**Product: carbon fibre prosthetic foot, size 25**

**Who and why**
- For wearers up to 125 kg who walk at modest speed, indoors and out. Many have long residual limbs and little room below them.
- Clinics buy, fit and service it, and pay for repairs under warranty.

**Volume and cost**
- 1,500 a year.
- Cost to make: €200 or less for the bare foot, without shell and sock.

**Loads and duty**
- 1.5 times body weight at every step, on heel or forefoot, for two million steps.
- ISO 10328, level P6: 4,880 N once on heel or forefoot without breaking.
- Under 1.5 times body weight, the heel gives at least 6 mm at landing and the toe at least 10 mm. Both spring back.

**Size and mass (bare foot)**
- Tread of the heel to top of the ankle dome: 82 mm or less.
- At most 245 mm long and 65 mm wide.
- 480 g or less.

**Must fit**
- A size 25 foot shell: 250 mm long, 10 mm heel rise.
- A standard four-screw receiver on the leg. It takes a pyramid 12.5 mm high and 19 mm across the flats at its top, with flats leaning 15°, on a dome of 30 mm radius. Alignment ±7°.

**Environment**
- Rain, sweat, sand and road salt inside a shoe.

**Service**
- The clinic renews the worn heel with hand tools. The toe's direction returns within 0.5°.

**Appearance**
- Black, with a blue line across the forefoot as the range's mark.

**The maker**
- A machining and plastics moulding shop. It has no composites press, so laminate is cured outside.
- The budget covers two new moulds.

---

**1. What the foot must carry**

The wearer weighs 125 × 9.81 = 1,226 N, so each step brings 1,839 N. I take three cases:
- Load on the ball, 128 mm ahead of the pyramid: 1,839 N × 128 mm = 235 N m at the ankle.
- Load near the toe's end, 160 mm ahead: 1,839 N × 160 mm = 294 N m at the ankle. This is the hardest walking case.
- Load on the heel, 30 mm behind the pyramid.

The 4,880 N case comes once, on heel or ball.

**2. A low foot: one sloping blade and a soft heel**

A blade that sweeps upright into the ankle would be a long spring. With a 70 mm bend and a 39 mm clamp it stands 109 mm above the ball's tread, against 92 mm allowed there. I slope the rear of the blade at 25° instead and clamp it under a short ankle block. The dome's top then stands 73 mm above the heel's tread.

For the heel I consider a second carbon leaf. The full 245 mm length leaves about 60 mm behind the bolts. A leaf 50 mm wide worked at 400 MPa must be 5.8 mm thick there, and bends 2σL²/3Et = 2 mm. The brief asks for 6 mm. A longer leaf would need bolt holes in the bending part of the main blade. An elastomer wedge gives the travel in the height already present.

The toe stays in one piece. A split toe follows rough ground better, but adds a cut and more edges to seal, which works against the cost aim.

**3. Sizing the blade at its root and along its taper**

The blade is 204.5 mm long in plan and 56 mm wide at the ball. At the root it has 38 plies of 0.25 mm, so 9.5 mm: 22 of one-way tape along the foot and 16 of twill on the bias. I take 84 GPa and 920 MPa in bending.

- Toe load at the block's edge, 23 mm ahead of the axis and 49.7 mm wide: 1,839 N × 137 mm = 252 N m, or 340 MPa.
- 4,880 N on the ball: 4,880 N × 105.3 mm = 514 N m, or 690 MPa. At 8 mm thick it would be 970 MPa and break.
- Toe load 118 mm ahead, where the blade is 4.6 mm thick: 77 N m, or about 400 MPa.

The underside starts to taper by 3° just ahead of the clamp, so stress stays fairly even and the whole forefoot bends. Six plies on each face run unbroken to the toe. The inner ones end in turn.

**4. Clamping carbon without notching it**

The block's seat curls up in a 140 mm radius from 25 mm ahead of the axis, so the blade bears on a rounded nose. The two M8 bolts stand 14 mm behind the axis, which gives a 39 mm lever:
- The toe load puts 252 N m / 39 mm = 6.5 kN across the root, or at least 21 MPa of shear between the plies. I reckon with 24 MPa, and 31 MPa at the edges.
- The 4,880 N case gives 13.2 kN, or at least 43 MPa. I reckon with 45 MPa, and 57 MPa at the edges, against 65 MPa.
- Each bolt then sees 6.6 kN, or 4,880 N × 137 mm / 39 mm / 2 = 8.6 kN with the load 160 mm ahead. At 20 N m it is preloaded to about 12.5 kN. Whether 8.6 kN of that outlasts uneven tightening and creep of liners and laminate has to be measured; if not, the bolts must grow.

Carbon corrodes aluminium in salt water. A 0.5 mm phenolic liner therefore lies on each face, and a phenolic sleeve lines each bolt hole. The sleeves also locate the block: each has 0.05 mm of play, or 0.065 mm in the widest H7 hole, so from stop to stop the toe turns by 2 × 0.065 / 28, or 0.27°.

**5. Ankle block and pyramid: two metals**

The receiver's screws would dent aluminium. A block of about 52 cm³ weighs 146 g in aluminium but 400 g in steel, which breaks the mass limit. One piece in titanium would do without the joint, but its bar and slow milling go against the €200. So the block is 7075-T6 and the pyramid hardened 420 stainless.

The dome's forces pass through its centre, 27.5 mm below its top, so the flats must hold the moment: 294 N m / 33.4 mm = 8.8 kN sideways. A ground plug of 22.46 mm in a 22.5 mm bore takes this. A square end below it takes the twist. One M10 bolt from below holds the pyramid down at 50 N m.

A press fit would leave standing tension in 7075-T6, which invites stress-corrosion cracking in a wet shoe. The joint has play instead, filled with retaining compound.

**6. Holding a heel that tries to peel off**

At heel strike the load passes near the wedge's rear edge and pries its nose off the blade. Glue alone is a poor answer, and the clinic must be able to renew the heel. I mould the cushion over the aluminium washer plate that lies under the bolt heads anyway. A tongue on the plate runs 30 mm forward inside the cushion and holds the nose up.

The cushion is TPU of 92 Shore A, 47 mm wide at the blade and about 26 mm at its tread, which the bolts' notches narrow to 13 mm. Pockets open to both sides make it softer and let water out. Notches in the sole admit the bolts and a straight 5 mm hex driver.

**7. Making 1,500 a year with two moulds**

- **Blade:** prepreg cured at 130 °C in a matched mould at an outside press, then reamed and trimmed. This is the first mould. It must yield about 30 blades a week, which the press has yet to confirm.
- **Heel cushion:** injection moulded, parted along its central spine. This is the second mould.
- **Ankle block:** turned and milled from flat bar. A forging would need a die the budget lacks.
- **Pyramid:** turned and milled, hardened, then ground on the plug only. The square stays as hardened, so it gets 0.15 mm of play. Black oxide, about 1 µm thick, then colours the whole piece and leaves the plug's fit as ground.
- **Washer plate and liners:** laser-cut. The plate is then milled and anodised.
- **Sleeves:** turned from laminate rod.
- **Blue line:** half-round TPU cord cut to length and bonded 15° askew, so no third mould.
- **Bought:** one M10 × 16 and two stainless M8 × 30 button-head screws. The M8 screws get black oxide too.

There are no motors, cables or hoses.

**8. Assembly and service**

1. Slide the pyramid wet into the block, fit its bolt with threadlocker, and seal the chamfer round the flange.
2. Mould the cushion over the primed washer plate.
3. Bond sleeves and liners to the blade.
4. Set block and heel on the sleeves. Tighten the two M8 bolts in stages, with threadlocker.
5. Bond the blue cord.
6. Proof-load each foot with 2.45 kN on the toe. Load one foot per lot to 4,880 N.

To renew the heel, the clinic removes the two M8 bolts, and sets the new ones that come with the heel to 20 N m by torque wrench. The pyramid's bolt stays untouched.

**9. Check against the brief**

| Target | Verdict |
|---|---|
| 125 kg, 1.5 times body weight | To be tested; the blade works at about 400 of 920 MPa |
| Two million steps | To be tested |
| 4,880 N, ISO 10328 P6 | Missed with the load 160 mm ahead, see the weak spots; otherwise to be tested; 690 MPa at the blade's root, an estimated 720 MPa in the taper on a tilted platform |
| Heel gives 6 mm | To be tested; estimate 8 mm at a tilted landing, 3 mm when flat; the spring-back of heel and toe is to be tested too |
| Toe gives 10 mm | To be tested; estimate 17 mm with the load 160 mm ahead, but 9.5 mm with it on the ball, just short. A taper that bears 4,880 N at 160 mm is about (4.88 / 4.2)^1.5 = 1.25 times as stiff, which leaves about 14 and 7.6 mm, and the thicker root takes a further share, still to be worked out; does the buyer need 10 mm on the ball too? |
| Height 82 mm | Met: 73 mm |
| 245 × 65 mm | Met: about 221 × 56 mm |
| 480 g | To be weighed with the thicker blade; budget 390 g, pieces now add up to about 430 g |
| Shell, 10 mm heel rise | Heel rise met; fit to be tried in the shell |
| Receiver, ±7° | Dome and flats to the standard; tilt to be tried with a receiver |
| Rain, sweat, sand, salt | To be tested |
| Heel renewed by hand, toe within 0.5° | Met: 5 mm hex driver and torque wrench, 0.27° at most |
| Black, blue line | Met: the pyramid and the two M8 screws, which would otherwise stay bright, have black oxide; the screws' torque is still to be checked with it. The M10 screw keeps its zinc, since the blade hides it |
| €200 | Not costed; served by the unsplit blade, bar stock, aluminium with a small steel pyramid, and laser-cut plates |
| Two moulds | Met if the one blade mould yields 30 a week, which the press has yet to confirm |

Weak spots, all of them still open:
- With all the load 160 mm ahead, as on a stair's edge, the plies may part at the root's edges near 1,839 × 65 / 31 = 3.9 kN, and the taper breaks near 1,839 × 920 / 400 = 4.2 kN. Both are below 4,880 N. That could throw the wearer: the root and the taper must grow thicker until both bear 4,880 N there; a longer clamp alone would leave 340 × 4,880 / 1,839 = 902 of 920 MPa at the root. The sizes have to be worked out, and cost mass and toe travel.
- Shear at the root's edges is an estimated 31 MPa per step, close to the 32 MPa I allow in fatigue. That limit and the 65 MPa are handbook values. The margin is too small; a root that bears 4,880 N as above sees at most 65 × 1,839 / 4,880 = 24.5 MPa per step. Coupons from the press, some broken at once and some loaded two million times, are still to confirm both limits.
- The tongue's root sees an estimated 130 to 150 MPa per strike, against 170 MPa allowed. A moulded heel must first run two million strikes; if the tongue cracks, it must be thicker.
- The same two bolts hold heel and ankle block, so a heel change opens the main joint. Badly retightened, it could drop the wearer, so each new heel comes with two new bolts precoated with threadlocker, set to 20 N m by torque wrench. That doesn't rule out a slip: the buyer has to say whether clinics may open this joint; if not, the heel needs fixings of its own.

The model that follows doesn't have the thicker blade yet. That blade, the coupons, the tongue's test, the buyer's answer on the joint, and the check of the black screws' torque and lasting preload must come before its release.

design.py (build123d, millimetres) builds the pieces and their assembly, and ends with product, the parts list, where each made piece names the folder of its shop programs. Its other words: bodies: what moves as one, the first standing still; joins: how the copies of a body hold; joints: a tree, each at 0 in the pose drawn; order: each copy with the way it comes from, and how far; show: about six seconds of the product at work; flexes: a piece that bends as the hinge; part_of: the larger machine; limbs: a latch, tab or flap that bends as part of its piece; carries: the load of its use; yearly: how many are made in a year; spec: the ratings, loads, sizes and flows of such a product; tools: tool points with their payload.

FILE: design.py
"""Low-profile carbon fibre prosthetic foot, size 25, for a wearer of 125 kg: the bare module."""
from math import acos, asin, atan, cos, degrees, radians, sin, sqrt, tan

from build123d import *


# The upright foot: z runs up the pyramid's axis from the level of the ball; the toe points to -y.
# A size that ends in _S runs up the slope of the rear blade, from the pyramid's axis.
HEEL_RISE = 10
BUILD_HEIGHT = 73
DOME_TOP = HEEL_RISE + BUILD_HEIGHT
SLOPE = 25  # of the rear blade
SEAT_Z = 50.5  # where the blade's upper face crosses the pyramid's axis

# Blade: 38 plies of carbon and epoxy prepreg, cured at 130 C in a matched mould. 0 is one-way tape along the foot,
# 45 is twill on the bias. The stack is mirrored about its middle; six plies a face run unbroken to the toe, and the
# inner ones end in turn to make the taper. Modulus and strength are those of the whole stack in bending
LAMINATE = dict(prepreg="carbon fibre and toughened epoxy, 58 % fibre", ply=0.25, density=1.55, modulus_mpa=84000,
                strength_mpa=920, half_stack=(45, 0, 0, 45, 0, 0, 45, 0, 0, 45, 0, 45, 0, 45, 0, 45, 0, 45, 0))
ROOT_T = 2 * len(LAMINATE["half_stack"]) * LAMINATE["ply"]  # under the block
BALL_T = 4
TOP_BALL_Y, TOP_ROCKER_R, TOP_BEND_R = -135, 205, 80  # upper face
BALL_Y, ROCKER_R, BEND_R = -125, 250, 70  # underside
TAPER_S, TAPER, TAPER_R = -34, 3, 150  # from here it thins by so many degrees, and is evenly stressed
TIP_Y, TIP_R, TIP_ANGLE, TOE_R = -170.5, 22, 48, 45  # oval toe of three arcs
SIDE_TAPER = 1.6  # degrees a side, narrowing to the rear
TAIL_Y, TAIL_R, TAIL_CORNER_R = 34, 45, 15
BLADE_EDGE_R = 0.6

# Ankle block; its z = 0 is the top of the dome
DOME_R = 30  # sphere for a standard four-screw pyramid receiver
COLLAR_D, COLLAR_EDGE_R, COLLAR_ROOT_R = 44, 1, 1.5
BELL_D, BELL_R, BELL_Z, BELL_BOTTOM = 93, 27.5, -42.5, -54  # its flank is an arc about level BELL_Z
BLOCK_W, BLOCK_TAPER = 46, 1.3  # width at the axis; degrees a side
BLOCK_TAIL_Y, BLOCK_TAIL_R, BLOCK_CORNER_R = 28, 45, 10  # behind the collar
BLOCK_EDGE_R = 0.8
POCKET_WALL, POCKET_Y, POCKET_Z = 2, -25, -42
POCKET_CORNER_R, POCKET_FLOOR_R, POCKET_RIM_R = 5.5, 1.5, 0.4
NOSE_S, NOSE_R = -25, 140  # the seat curls up from here: the bent blade bears under the pocket's wall
MOUTH_D, MOUTH_R = 24, 0.4  # of the chamfer round the pyramid
LEAD_IN, EDGE_BREAK = 0.5, 0.3

# Pyramid: the standard male adapter for a four-screw receiver; its z = 0 is the top of its flange
PYRAMID_H, PYRAMID_AF, FLAT_ANGLE, FLAT_ROOT_R = 12.5, 19, 15, 3.2
HEAD_D, HEAD_ANGLE, HEAD_EDGE_R, CROWN_R, NECK_R = 23, 14, 2.5, 55, 1.8
PYRAMID_Z = -0.3  # in the block
PLUG_D, PLUG_L, PLUG_EDGE_R = 22.5, 6.5, 0.4  # its flange runs on as a ground plug in an H7 bore
PLUG_LEAD, PLUG_LEAD_ANGLE, PLUG_GAP = 0.6, 20, 0.5  # the gap under it lets the square end seat
KEY_AF, KEY_L, KEY_R, KEY_ROOT_R = 16, 11, 4, 1  # square end: enters first, sets the flats square to the foot
STEM_PLAY = 0.04  # off the ground plug; the anodising takes 0.015 of it, and retaining compound fills the rest
KEY_PLAY = 0.15  # off the square, which stays as hardened and leaves the centring to the plug; filled likewise

# Bolts, from below and set with threadlocker: M10 of class 10.9 at 50 N m, M8 of stainless A4-80 at 20 N m.
# Each tap goes two pitches or more past its bolt's tip
CENTRE_BOLT = dict(d=10, pitch=1.5, length=16, head_d=17.5, head_h=5.5, key=6)  # ISO 7380
CENTRE_THREAD = dict(d=10, tap_l=14.5, drill_d=8.5, drill_l=17)  # in the pyramid
CENTRE_HOLE_D, CENTRE_CBORE_D, CENTRE_GRIP = 10.5, 18.5, 6
BLADE_BOLT = dict(d=8, pitch=1.25, length=30, head_d=14, head_h=4.4, key=5)  # ISO 7380
BLADE_THREAD = dict(d=8, tap_l=14, drill_d=6.8, drill_l=16)  # in the block, from the sleeve's seat on
BOLT_SPAN, BOLT_S, BOLT_HOLE_D = 28, 14, 8.4
DRILL_POINT, THREAD_SINK = 140, 0.2
PLATE_L, PLATE_W, PLATE_T, PLATE_SEAT_D = 43, 18, 6, 10.2  # the washer plate's pad, and its seats for the sleeves
TONGUE_L, TONGUE_R, TONGUE_STEP, TONGUE_HOLE_D = 28, 11, 1.5, 10  # its tongue in the heel, to the tip's centre
TONGUE_ROOT_R = 10  # the step runs out in this radius, since each heel strike bends the tongue there
SLEEVE_D, SLEEVE_BORE = 10, 8.2  # hollow dowels in H7 holes of blade and block
SLEEVE_PLAY, SLEEVE_SEAT_L, SLEEVE_END_GAP = 0.05, 2, 0.3
LINER_W, LINER_FRONT_S, LINER_REAR_S, LINER_R = 44, -43, 28, 10
LINER_T, LINER_HOLE_D = 0.5, 10.3

# Heel cushion; its z = 0 is the face that bears on the blade. It is as wide as the blade there, and tapers to a
# tread that sits in the heel of the foot shell
HEEL_W, HEEL_FRONT_S, HEEL_REAR_S, HEEL_TOP_R, HEEL_BOTTOM_R = 47, -30, 31, 17, 6
HEEL_DEPTH, HEEL_TAPER, HEEL_REAR_TAPER, HEEL_EDGE_R = 55, 14.5, 1, 2.5
HEEL_Y = 30  # where its sole, curved like the forefoot's, stands in the shoe
HEEL_SPINE, HEEL_RIB, HEEL_SOLE_T, HEEL_SKIN_T = 7, 5, 5, 2.5  # walls between the pockets in its sides
HEEL_POCKET_L, HEEL_POCKET_R, HEEL_DRAFT = 10, 2, 1
HEEL_WELL_D, HEEL_PLAY = 15, 0.5  # way for a bolt and its driver; room round the plate liner

# Blue bead across the blade
BEAD_D, BEAD_L, BEAD_END_R, BEAD_S, BEAD_SKEW = 2.2, 52, 0.6, -75.5, -15

# Loads and travel
WEARER_KG = 125
WEARER_N = round(WEARER_KG * 9.81)
ULTIMATE_N = 4880  # on heel or forefoot, once, without breaking: ISO 10328, level P6
LOAD_Y = -128  # where the forefoot takes the wearer's weight
FLEX_Y, FLEX = -50, 11  # root of the forefoot, and degrees about it: 23 mm at the toe, under twice the wearer's weight
HEEL_SQUEEZE = 7  # degrees about the cushion's nose: 8 mm at the heel, under 1.5 times the wearer's weight

seat = Pos(0, 0, SEAT_Z) * Rot(SLOPE, 0, 0)
underside = seat * Pos(0, 0, -ROOT_T)
crown = Pos(0, 0, DOME_TOP)
block_seat = Plane(crown.inverse() * seat * Pos(0, 0, LINER_T))
LEAN = degrees(atan(HEEL_RISE / (HEEL_Y - BALL_Y)))  # without a shoe it leans back on its heel
stance = Pos(0, BALL_Y, ROCKER_R) * Rot(-LEAN, 0, 0) * Pos(0, -BALL_Y, -ROCKER_R)
STANDING, HANGING = ((Align.CENTER, Align.CENTER, end) for end in (Align.MIN, Align.MAX))
BOLTS = [(side * BOLT_SPAN / 2, BOLT_S) for side in (-1, 1)]
KEY_END_Z = -PLUG_L - KEY_L  # on the pyramid
BORE_FLOOR_Z, SOCKET_FLOOR_Z = PYRAMID_Z - PLUG_L - PLUG_GAP, PYRAMID_Z + KEY_END_Z
CENTRE_SEAT_Z = SOCKET_FLOOR_Z - CENTRE_GRIP
FLEX_Z = SEAT_Z + FLEX_Y * tan(radians(SLOPE)) - ROOT_T / 2 / cos(radians(SLOPE))
PLATE_DEPTH = LINER_T + PLATE_T  # of its outer face, under the blade
plate_place = Pos(0, BOLT_S, -PLATE_DEPTH)  # in the heel cushion
TONGUE_RUN_OUT = sqrt(TONGUE_ROOT_R**2 - (TONGUE_ROOT_R - TONGUE_STEP) ** 2)
TONGUE_ROOT_Y = -(PLATE_W + HEEL_PLAY) / 2 - TONGUE_RUN_OUT  # on the plate; the run-out ends where the cushion's skin does
SLEEVE_PROUD = LINER_T + SLEEVE_SEAT_L - SLEEVE_END_GAP  # of each face of the blade
SLEEVE_L = ROOT_T + 2 * SLEEVE_PROUD


def placed(point, frame=Location()):
    """Where a point of the upright foot, or of a frame on it, lies when the foot stands on the floor."""
    return (stance * frame * Pos(point)).position


def aimed(way, frame=Location()):
    return placed(way, frame) - placed((0, 0, 0), frame)


def corner(sketch, x, y):
    return sketch.vertices().sort_by_distance((x, y, 0))[0]


def round_tail(plan, tail_y, tail_r, corner_r):
    """Ends the outline that is being sketched in an arc through tail_y, blended into both sides."""
    with BuildSketch(mode=Mode.PRIVATE) as scrap:
        with Locations((0, tail_y - tail_r)):
            Rectangle(3 * tail_r, 2 * tail_r, align=(Align.CENTER, Align.MIN))
            Circle(tail_r, mode=Mode.SUBTRACT)
    add(scrap.sketch, mode=Mode.SUBTRACT)
    fillet(plan.vertices().sort_by(Axis.Y)[-2:], corner_r)


def tapped_hole(d, tap_l, drill_d, drill_l):
    """A blind thread with its countersink and the drill's point, from z = 0 upward."""
    point = drill_d / 2 / tan(radians(DRILL_POINT / 2))
    with BuildPart(mode=Mode.PRIVATE) as hole:
        with BuildSketch(Plane.XZ):
            Polygon((0, 0), (d / 2 + THREAD_SINK, 0), (d / 2, THREAD_SINK), (d / 2, tap_l), (drill_d / 2, tap_l),
                    (drill_d / 2, drill_l), (0, drill_l + point), align=None)
        revolve(axis=Axis.Z)
    return hole.part


# ---------------------------------------------------------------- Blade

def blade_face(corners, incline, ball_y, ball_z, rocker_r, bend_r, overrun):
    """Side view of one face: toe rocker, bend, a straight at that incline to the first of the corners, and the rest."""
    corners = [Vector(point.Y, point.Z) for point in (place.position for place in corners)]
    centre_height = (Vector(ball_y, ball_z + rocker_r) - corners[0]).dot(Vector(0, 1).rotate(Axis.Z, incline))
    rocker_start = degrees((TIP_Y - overrun - ball_y) / rocker_r)
    bend_angle = degrees(acos((centre_height - bend_r) / (rocker_r - bend_r)))
    with BuildLine(mode=Mode.PRIVATE) as face:
        rocker = CenterArc((ball_y, ball_z + rocker_r), rocker_r, rocker_start - 90, incline - bend_angle - rocker_start)
        bend = JernArc(rocker @ 1, rocker % 1, bend_r, bend_angle)
        if len(corners) > 1:
            FilletPolyline(bend @ 1, *corners, radius=TAPER_R)
        else:
            Line(bend @ 1, *corners)
    return face.wire()


def past_tail(frame, overrun):
    return frame * Pos(0, (TAIL_Y + overrun - frame.position.Y) / cos(radians(SLOPE)), 0)


def blade_top(overrun=5):
    return blade_face([past_tail(seat, overrun)], SLOPE, TOP_BALL_Y, BALL_T, TOP_ROCKER_R, TOP_BEND_R, overrun)


def blade_sole(overrun=5):
    corners = [underside * Pos(0, TAPER_S, 0), past_tail(underside, overrun)]
    return blade_face(corners, SLOPE - TAPER, BALL_Y, 0, ROCKER_R, BEND_R, overrun)


def blade_plan():
    """From above: an oval toe, sides that narrow toward the ankle, and a rounded tail."""
    with BuildSketch(mode=Mode.PRIVATE) as plan:
        with BuildLine():
            tip = CenterArc((0, TIP_Y + TIP_R), TIP_R, -90 - TIP_ANGLE, 2 * TIP_ANGLE)
            toe = JernArc(tip @ 1, tip % 1, TOE_R, 90 + SIDE_TAPER - TIP_ANGLE)
            side = PolarLine(toe @ 1, TAIL_Y + 1 - (toe @ 1).Y, 90 + SIDE_TAPER)
            mirror([toe, side], Plane.YZ)
            Line(side @ 1, (-(side @ 1).X, (side @ 1).Y))
        make_face()
        round_tail(plan, TAIL_Y, TAIL_R, TAIL_CORNER_R)
    return plan.sketch


def side_view(top, sole):
    with BuildSketch(mode=Mode.PRIVATE) as view:
        with BuildLine():
            add([top, sole])
            Line(top @ 0, sole @ 0)
            Line(top @ 1, sole @ 1)
        make_face()
    return view.sketch


def make_blade():
    """The spring of the foot. 1.5 times the wearer's weight on the toe gives 340 MPa at the block, 390 MPa in the
    taper, and 24 MPa between the plies of the clamped root (31 at its edges). The ultimate load gives 720 MPa, and
    45 MPa between the plies (57 at the edges), which bear 65."""
    side, plan = side_view(blade_top(), blade_sole()), blade_plan()
    with BuildPart() as blade:
        with BuildSketch(Plane.YZ):
            add(side)
        extrude(amount=TOE_R, both=True)
        extrude(plan, DOME_TOP, both=True, mode=Mode.INTERSECT)
        broad = blade.faces().filter_by(lambda face: abs(face.normal_at().Z) > 0.5)
        rim = blade.faces().filter_by(lambda face: abs(face.normal_at().Z) < 0.5).edges()
        fillet([edge for edge in broad.edges() if edge in rim], BLADE_EDGE_R)
        with Locations(seat), Locations(*BOLTS):
            Hole(SLEEVE_D / 2)
    return blade.part


# ---------------------------------------------------------------- Ankle block

def bell_section():
    """Half section of the turned outside: dome, collar and bell."""
    collar_r, shoulder_z = COLLAR_D / 2, BELL_Z + BELL_R
    with BuildSketch(mode=Mode.PRIVATE) as section:
        with Locations((0, -sqrt(DOME_R**2 - (MOUTH_D / 2) ** 2))):
            Circle(DOME_R)
        with Locations((0, BELL_BOTTOM)):
            Rectangle(collar_r, -BELL_BOTTOM, align=Align.MIN, mode=Mode.INTERSECT)
        with BuildLine():
            flank = CenterArc((BELL_D / 2 - BELL_R, BELL_Z), BELL_R, 0, 90)
            Polyline(flank @ 1, (0, shoulder_z), (0, BELL_BOTTOM), (BELL_D / 2, BELL_BOTTOM), flank @ 0)
        make_face()
        fillet(corner(section, collar_r, shoulder_z), COLLAR_ROOT_R)
        fillet(corner(section, collar_r, 0), COLLAR_EDGE_R)
    return section.sketch


def socket_profile():
    """Radius and level down the chamfer and the bore for the pyramid's plug."""
    mouth, bore = MOUTH_D / 2, PLUG_D / 2
    return [(mouth, 0), (bore, bore - mouth), (bore, BORE_FLOOR_Z)]


def tapered_strip(width, rear_y):
    """Corners of a strip from beyond the block's nose back to rear_y, width wide at the axis."""
    right = [(width / 2 - y * tan(radians(BLOCK_TAPER)), y) for y in (-BELL_D / 2 - 2, rear_y)]
    return right + [(-x, y) for x, y in reversed(right)]


def block_plan():
    with BuildSketch(mode=Mode.PRIVATE) as plan:
        Polygon(*tapered_strip(BLOCK_W, BLOCK_TAIL_Y + 1), align=None)
        round_tail(plan, BLOCK_TAIL_Y, BLOCK_TAIL_R, BLOCK_CORNER_R)
    return plan.sketch


def pocket_plan():
    with BuildSketch(mode=Mode.PRIVATE) as plan:
        Polygon(*tapered_strip(BLOCK_W - 2 * POCKET_WALL, POCKET_Y), align=None)
        fillet(plan.vertices().sort_by(Axis.Y)[-2:], POCKET_CORNER_R)
    return plan.sketch


def make_ankle_block():
    bell, plan, pocket_outline, thread = bell_section(), block_plan(), pocket_plan(), tapped_hole(**BLADE_THREAD)
    with BuildPart() as pocket:
        extrude(pocket_outline.moved(Pos(0, 0, POCKET_Z)), -POCKET_Z, dir=(0, 0, 1))
        fillet(pocket.edges().group_by(Axis.Z)[0].sort_by(Axis.Y)[1:], POCKET_FLOOR_R)
    with BuildPart() as block:
        # Turned bell, its sides and tail cut to follow the blade, its front hollowed between two cheeks
        with BuildSketch(Plane.XZ):
            add(bell)
        revolve(axis=Axis.Z)
        extrude(plan, BELL_D, both=True, mode=Mode.INTERSECT)
        fillet([edge for edge in block.edges(Select.NEW) if edge.center().Z > BELL_BOTTOM + 1], BLOCK_EDGE_R)
        add(pocket.part, mode=Mode.SUBTRACT)
        fillet(block.edges(Select.NEW), POCKET_RIM_R)

        # Sloping seat, curled up at the nose
        with BuildSketch(Plane(block_seat.origin, x_dir=block_seat.y_dir, z_dir=block_seat.x_dir)):
            with BuildLine():
                nose = CenterArc((NOSE_S, NOSE_R), NOSE_R, -90, -SLOPE)
                Polyline(nose @ 1, ((nose @ 1).X, -BELL_D), (BELL_D, -BELL_D), (BELL_D, 0), nose @ 0)
            make_face()
        extrude(amount=BELL_D, both=True, mode=Mode.SUBTRACT)

        # Socket for the pyramid, and the counterbore for its bolt
        hole, counterbore = CENTRE_HOLE_D / 2, CENTRE_CBORE_D / 2
        with BuildSketch(Plane.XZ):
            Polygon((0, 0), *socket_profile(), (hole, BORE_FLOOR_Z), (hole, CENTRE_SEAT_Z),
                    (counterbore, CENTRE_SEAT_Z), (counterbore, BELL_BOTTOM), (0, BELL_BOTTOM), align=None)
        revolve(axis=Axis.Z, mode=Mode.SUBTRACT)
        fillet(block.edges().group_by(Axis.Z)[-1], MOUTH_R)
        with BuildSketch(Plane.XY.offset(BORE_FLOOR_Z)):
            RectangleRounded(KEY_AF, KEY_AF, KEY_R)
        extrude(amount=SOCKET_FLOOR_Z - BORE_FLOOR_Z, mode=Mode.SUBTRACT)
        chamfer(block.edges(Select.LAST).group_by(Axis.Z)[-1], LEAD_IN)

        # Seats for the sleeves, and the threads behind them
        with Locations(block_seat), Locations(*BOLTS):
            Cone(SLEEVE_D / 2 + EDGE_BREAK, SLEEVE_D / 2, EDGE_BREAK, align=STANDING, mode=Mode.SUBTRACT)
            Cylinder(SLEEVE_D / 2, SLEEVE_SEAT_L, align=STANDING, mode=Mode.SUBTRACT)
            with Locations((0, 0, SLEEVE_SEAT_L)):
                add(thread, mode=Mode.SUBTRACT)
    return block.part


# ---------------------------------------------------------------- Pyramid

def pyramid_section():
    """Half section as turned: crown, cone, neck, and the flange with its plug."""
    neck, plug = HEAD_D / 2 - PYRAMID_H * tan(radians(HEAD_ANGLE)), (PLUG_D - STEM_PLAY) / 2
    with BuildSketch(mode=Mode.PRIVATE) as section:
        Polygon((0, -PLUG_L), (plug - PLUG_LEAD * tan(radians(PLUG_LEAD_ANGLE)), -PLUG_L), (plug, PLUG_LEAD - PLUG_L),
                (plug, 0), (neck, 0), (HEAD_D / 2, PYRAMID_H), (0, PYRAMID_H), align=None)
        with Locations((0, PYRAMID_H - CROWN_R)):
            Circle(CROWN_R, mode=Mode.INTERSECT)
        fillet(corner(section, HEAD_D / 2, PYRAMID_H), HEAD_EDGE_R)
        fillet(corner(section, neck, 0), NECK_R)
        fillet(corner(section, plug, 0), PLUG_EDGE_R)
    return section.sketch


def flat_section():
    """What is milled away for one flat, which runs out on the flange."""
    neck = PYRAMID_AF / 2 - PYRAMID_H * tan(radians(FLAT_ANGLE))
    with BuildSketch(mode=Mode.PRIVATE) as section:
        Polygon((neck, 0), (KEY_AF, 0), (KEY_AF, PYRAMID_H), (PYRAMID_AF / 2, PYRAMID_H), align=None)
        fillet(corner(section, neck, 0), FLAT_ROOT_R)
    return section.sketch


def make_pyramid():
    """The plug bears the leg's bending and the square its twist; the bolt holds it down. They slide in wet with a
    gap-filling retaining compound, which seals the joint and leaves no standing hoop stress in the aluminium."""
    turned, flat, thread = pyramid_section(), flat_section(), tapped_hole(**CENTRE_THREAD)
    with BuildPart() as pyramid:
        with BuildSketch(Plane.XZ):
            add(turned)
        revolve(axis=Axis.Z)
        for quarter in range(4):
            with BuildSketch(Plane.XZ.rotated((0, 0, 90 * quarter))):
                add(flat)
            extrude(amount=PLUG_D, both=True, mode=Mode.SUBTRACT)

        with BuildSketch(Plane.XY.offset(-PLUG_L)):
            RectangleRounded(KEY_AF - KEY_PLAY, KEY_AF - KEY_PLAY, KEY_R - KEY_PLAY / 2)
        extrude(amount=-KEY_L)
        fillet(pyramid.edges(Select.LAST).group_by(Axis.Z)[-1], KEY_ROOT_R)
        chamfer(pyramid.edges().group_by(Axis.Z)[0], LEAD_IN)
        with Locations((0, 0, KEY_END_Z)):
            add(thread, mode=Mode.SUBTRACT)
    return pyramid.part


# ---------------------------------------------------------------- Small pieces

def make_liner():
    """Bonded ply that keeps the carbon off the aluminium, which it would corrode."""
    with BuildPart() as liner:
        with BuildSketch():
            with Locations((0, (LINER_FRONT_S + LINER_REAR_S) / 2)):
                RectangleRounded(LINER_W, LINER_REAR_S - LINER_FRONT_S, LINER_R)
            with Locations(*BOLTS):
                Circle(LINER_HOLE_D / 2, mode=Mode.SUBTRACT)
        extrude(amount=LINER_T)
    return liner.part


def plate_plan():
    """A pad across both bolts, and a tongue that narrows toward the toe."""
    end_x = (PLATE_L - PLATE_W) / 2
    along = Vector(end_x, TONGUE_L)
    lean = degrees(atan(along.X / along.Y) + asin((PLATE_W / 2 - TONGUE_R) / along.length))  # of the tongue's sides
    with BuildSketch(mode=Mode.PRIVATE) as plan:
        with BuildLine():
            tip = CenterArc((0, -TONGUE_L), TONGUE_R, lean - 180, 180 - 2 * lean)
            end = CenterArc((end_x, 0), PLATE_W / 2, -lean, 90 + lean)
            side = Line(tip @ 1, end @ 0)
            mirror([side, end], Plane.YZ)
            Line(end @ 1, (-end_x, PLATE_W / 2))
        make_face()
    return plan.sketch


def make_washer_plate():
    """Its pad spreads the pull of both bolts over the laminate. Its tongue stands off the blade inside the heel
    cushion, and holds the cushion's nose up when the heel strikes."""
    plan = plate_plan()
    with BuildPart() as plate:
        extrude(plan, PLATE_T, dir=(0, 0, 1))
        with BuildSketch(Plane.YZ):
            with Locations((TONGUE_ROOT_Y, PLATE_T - TONGUE_STEP)):
                Rectangle(2 * TONGUE_L, PLATE_T, align=(Align.MAX, Align.MIN))
                Circle(TONGUE_ROOT_R, align=(Align.CENTER, Align.MIN))
        extrude(amount=BOLT_SPAN, both=True, mode=Mode.SUBTRACT)
        with Locations((0, -TONGUE_L, 0)):
            Hole(TONGUE_HOLE_D / 2)
        with Locations((0, 0, PLATE_T)), GridLocations(BOLT_SPAN, 0, 2, 1):
            CounterBoreHole(BOLT_HOLE_D / 2, PLATE_SEAT_D / 2, SLEEVE_SEAT_L)
            Cone(PLATE_SEAT_D / 2, PLATE_SEAT_D / 2 + EDGE_BREAK, EDGE_BREAK, align=HANGING, mode=Mode.SUBTRACT)
    return plate.part


def make_plate_liner():
    """Keeps the washer plate, and with it the bolts and the block, off the carbon."""
    with BuildPart() as liner:
        with BuildSketch():
            SlotCenterToCenter(BOLT_SPAN, PLATE_W)
            with GridLocations(BOLT_SPAN, 0, 2, 1):
                Circle(LINER_HOLE_D / 2, mode=Mode.SUBTRACT)
        extrude(amount=LINER_T)
    return liner.part


def make_sleeve():
    """Bonded in the blade, it pilots block and heel, and keeps the bolt off the cut fibres. It carries no clamp load."""
    with BuildPart() as sleeve:
        with BuildSketch():
            Circle((SLEEVE_D - SLEEVE_PLAY) / 2)
            Circle(SLEEVE_BORE / 2, mode=Mode.SUBTRACT)
        extrude(amount=SLEEVE_L)
        chamfer(sleeve.edges().filter_by(GeomType.CIRCLE).group_by(SortBy.RADIUS)[-1], EDGE_BREAK)
    return sleeve.part


def heel_axle():
    """Centre of the curve of the cushion's sole."""
    return (underside.inverse() * Pos(0, HEEL_Y, HEEL_RISE + ROCKER_R)).position


def heel_wedge():
    with BuildPart(mode=Mode.PRIVATE) as wedge:
        for depth, radius in ((0, HEEL_TOP_R), (HEEL_DEPTH, HEEL_BOTTOM_R)):
            inset = depth * tan(radians(HEEL_TAPER))
            front, rear = HEEL_FRONT_S + inset, HEEL_REAR_S - depth * tan(radians(HEEL_REAR_TAPER))
            with BuildSketch(Plane.XY.offset(-depth)):
                with Locations((0, (front + rear) / 2)):
                    RectangleRounded(HEEL_W - 2 * inset, rear - front, radius)
        loft(ruled=True)
        with Locations(heel_axle()):
            Cylinder(ROCKER_R, 2 * HEEL_W, rotation=(0, 90, 0), mode=Mode.INTERSECT)
        fillet(wedge.faces().filter_by(GeomType.CYLINDER).sort_by(SortBy.AREA)[-1].edges(), HEEL_EDGE_R)
    return wedge.part


def heel_pockets():
    """Side view of the pockets. The rear one bares the washer plate for a bolt's head; the others lie under the tongue."""
    front, axle = BOLT_S - HEEL_WELL_D / 2, heel_axle()
    hanging = (Align.MIN, Align.MAX)
    with BuildSketch(mode=Mode.PRIVATE) as pockets:
        with Locations((front, HEEL_POCKET_R)):
            Rectangle(HEEL_WELL_D, HEEL_DEPTH, align=hanging)
        with Locations(*[(front - k * (HEEL_POCKET_L + HEEL_RIB), -PLATE_DEPTH - HEEL_SKIN_T) for k in (1, 2)]):
            Rectangle(HEEL_POCKET_L, HEEL_DEPTH, align=hanging)
        with Locations((axle.Y, axle.Z)):
            Circle(ROCKER_R - HEEL_SOLE_T, mode=Mode.INTERSECT)
        fillet(pockets.vertices(), HEEL_POCKET_R)
    return pockets.sketch


def make_heel_cushion():
    """Ribbed wedge of polyurethane elastomer that takes the landing. It is moulded over the washer plate, round the
    tongue and through its hole, so the two blade bolts hold it."""
    wedge, pockets, plate = heel_wedge(), heel_pockets(), make_washer_plate()
    with BuildPart() as heel:
        add(wedge)
        with BuildSketch(Plane.YZ.offset(HEEL_SPINE / 2)):
            add(pockets)
        one_side = extrude(amount=HEEL_W / 2, taper=-HEEL_DRAFT, mode=Mode.SUBTRACT)
        mirror(one_side, Plane.YZ, mode=Mode.SUBTRACT)

        # Notches in the sole, through which the bolts and a straight driver go in
        with BuildSketch(Plane.XY.offset(-PLATE_DEPTH)):
            with Locations(*BOLTS):
                Circle(HEEL_WELL_D / 2)
        extrude(amount=-HEEL_DEPTH, mode=Mode.SUBTRACT)

        # Room for the plate liner and the washer plate
        with Locations((0, BOLT_S, 0)):
            Box(2 * HEEL_W, PLATE_W + HEEL_PLAY, LINER_T, align=HANGING, mode=Mode.SUBTRACT)
        with Locations(plate_place):
            add(plate, mode=Mode.SUBTRACT)
    return heel.part


def make_bead():
    """Half-round cord; the hot knife that cuts it rounds its ends."""
    with BuildPart() as bead:
        with BuildSketch(Plane.YZ):
            Circle(BEAD_D / 2)
            split(bisect_by=Plane.ZX)
        extrude(amount=BEAD_L / 2, both=True)
        fillet(bead.edges().filter_by(GeomType.CIRCLE), BEAD_END_R)
    return bead.part


def button_screw(d, pitch, length, head_d, head_h, key):
    with BuildPart() as screw:
        with BuildSketch(Plane.XZ):
            with BuildLine():
                rim = Polyline((0.65 * key, head_h), (0, head_h), (0, -length), (d / 2 - pitch / 2, -length),
                               (d / 2, pitch / 2 - length), (d / 2, 0), (head_d / 2, 0), (head_d / 2, 0.15 * head_h))
                RadiusArc(rim @ 0, rim @ 1, head_d / 2)
            make_face()
        revolve(axis=Axis.Z)
        with BuildSketch(Plane.XY.offset(head_h)):
            RegularPolygon(key / 2, 6, major_radius=False)
        extrude(amount=-0.6 * head_h, mode=Mode.SUBTRACT)
    return screw.part


def make_pyramid_bolt():
    return button_screw(**CENTRE_BOLT)


def make_blade_bolt():
    return button_screw(**BLADE_BOLT)


if __name__ == "__main__":
    blade_bolt, sleeve, head_down = make_blade_bolt(), make_sleeve(), Rot(180, 0, 0)
    assembly = Compound(children=[
        stance * crown * make_ankle_block(),  # Ankle block-1
        stance * crown * Pos(0, 0, PYRAMID_Z) * make_pyramid(),  # Pyramid-1
        stance * crown * Pos(0, 0, CENTRE_SEAT_Z) * head_down * make_pyramid_bolt(),  # Pyramid bolt-1
        stance * seat * make_liner(),  # Liner-1
        stance * make_blade(),  # Blade-1
        *[stance * underside * Pos(x, s, -SLEEVE_PROUD) * sleeve for x, s in BOLTS],  # Sleeve
        stance * underside * Pos(0, BOLT_S, -LINER_T) * make_plate_liner(),  # Plate liner-1
        stance * underside * plate_place * make_washer_plate(),  # Washer plate-1
        *[stance * underside * Pos(x, s, -PLATE_DEPTH) * head_down * blade_bolt for x, s in BOLTS],  # Blade bolt
        stance * underside * make_heel_cushion(),  # Heel cushion-1
        stance * seat * Pos(0, BEAD_S, 0) * Rot(0, 0, BEAD_SKEW) * make_bead(),  # Bead-1
    ])

# The foot is passive: it has no drives, boards or cables. Its two alignment axes of +-7 degrees lie between the
# dome and the leg's receiver, whose four screws lock them; without a receiver they are no joints here
UP_AXIS, UP_SEAT = aimed((0, 0, 1)), aimed((0, 0, 1), seat)
product = {
    "name": "Carbon fibre prosthetic foot, size 25",
    "yearly": 1500,
    "part_of": "prosthetic leg",
    "pieces": {
        "Ankle block": {"folder": "ankle_block", "material": "aluminium 7075-T6", "finish": "#161618 anodised"},
        # Pyramid and blade bolts are blackened with black oxide, too thin to alter their fits
        "Pyramid": {"folder": "pyramid", "material": "stainless steel 420", "finish": "black steel"},
        "Pyramid bolt": {"bought": "ISO7380 M10x16", "finish": "zinc steel"},
        # Liners and sleeves only insulate and locate
        "Liner": {"folder": "liner", "material": "phenolic laminate", "finish": "black plastic"},
        "Plate liner": {"folder": "plate_liner", "material": "phenolic laminate", "finish": "black plastic"},
        "Sleeve": {"folder": "sleeve", "material": "phenolic laminate", "finish": "black plastic"},
        "Blade": {"folder": "blade", "material": "carbon fibre and epoxy laminate", "laminate": LAMINATE,
                  "finish": "#242528 matte paint"},
        "Washer plate": {"folder": "washer_plate", "material": "aluminium 7075-T6", "finish": "#161618 anodised"},
        "Blade bolt": {"bought": "ISO7380 M8x30", "material": "stainless steel 316", "finish": "black steel"},
        # Polyether grade of 92 Shore A, 40 MPa: under 1.5 times the wearer's weight it gives 3 mm flat, 8 mm at heel strike
        "Heel cushion": {"folder": "heel_cushion", "material": "TPU", "finish": "#303032 rubber"},
        "Bead": {"folder": "bead", "material": "TPU", "finish": "#2450b4 plastic"},
    },
    "bodies": {"ankle": ["Ankle block-1"], "heel": ["Heel cushion-1"]},
    # The bead takes polyurethane adhesive, liners and sleeves epoxy, on abraded bare laminate. The pyramid takes retaining
    # compound, and black sealant wiped flush in the chamfer round it. Sealant and threadlocker are not drawn
    "joins": [
        ["Pyramid-1", "Ankle block-1", "glue"],
        ["Sleeve-1", "Blade-1", "glue"],
        ["Sleeve-2", "Blade-1", "glue"],
        ["Plate liner-1", "Blade-1", "glue"],
        ["Heel cushion-1", "Washer plate-1", "overmould"],
        ["Liner-1", "Blade-1", "glue"],
        ["Bead-1", "Blade-1", "glue"],
    ],
    "limbs": [{
        "name": "forefoot", "of": "Blade-1", "box": [[-TOE_R, TIP_Y - 1, -1], [TOE_R, FLEX_Y, DOME_TOP]],
        "at": placed((0, FLEX_Y, FLEX_Z)), "axis": [-1, 0, 0], "range": [0, FLEX], "with": ["Bead-1"],
    }],
    # The heel has no pivot: it is squeezed, and the washer plate holds its top against the blade
    "joints": [{
        "name": "heel", "type": "hinge", "on": "ankle", "moves": "heel", "flexes": "Heel cushion-1",
        "at": placed((0, HEEL_FRONT_S, 0), underside), "axis": [1, 0, 0], "range": [0, HEEL_SQUEEZE],
    }],
    "order": [
        {"group": "adapter", "steps": [
            {"put": ["Ankle block-1"]},
            {"put": ["Pyramid-1"], "from": UP_AXIS, "travel": 25},
            {"put": ["Pyramid bolt-1"], "from": -UP_AXIS, "travel": 45},
        ]},
        {"group": "cushion", "steps": [  # in the mould
            {"put": ["Washer plate-1"]},
            {"put": ["Heel cushion-1"], "from": -UP_SEAT, "travel": 20},
        ]},
        {"put": ["Blade-1"]},
        {"put": ["Sleeve-1", "Sleeve-2"], "from": UP_SEAT, "travel": 20},
        {"put": ["Liner-1"], "from": UP_SEAT, "travel": 20},
        {"put": ["Plate liner-1"], "from": -UP_SEAT, "travel": 20},
        {"put": ["@adapter"], "from": UP_SEAT, "travel": 65},
        {"put": ["@cushion"], "from": -UP_SEAT, "travel": 45},
        {"put": ["Blade bolt-1", "Blade bolt-2"], "from": -UP_SEAT, "travel": 75},
        {"put": ["Bead-1"], "from": UP_SEAT, "travel": 10},
    ],
    "show": 2 * [
        {"move": {"heel": HEEL_SQUEEZE}, "seconds": 0.6},
        {"move": {"heel": 0, "forefoot": FLEX / 4}, "seconds": 0.7},
        {"move": {"forefoot": FLEX}, "seconds": 1},
        {"move": {"forefoot": 0}, "seconds": 0.7},
    ],
    "tools": [{"on": "Pyramid-1", "at": placed((0, 0, DOME_TOP)), "payload_kg": WEARER_KG}],
    "carries": [{"on": ["Pyramid-1"], "newtons": WEARER_N}],
    "spec": {
        "grams": 390,
        "loads": [
            {"on": "Pyramid-1", "newtons": 1.5 * WEARER_N, "way": -UP_AXIS},
            {"on": "Blade-1", "newtons": 1.5 * WEARER_N, "way": UP_AXIS, "at": placed((0, LOAD_Y, 0))},
            {"on": "Heel cushion-1", "newtons": 1.5 * WEARER_N, "way": UP_AXIS, "at": placed((0, HEEL_Y, HEEL_RISE))},
        ],
    },
}
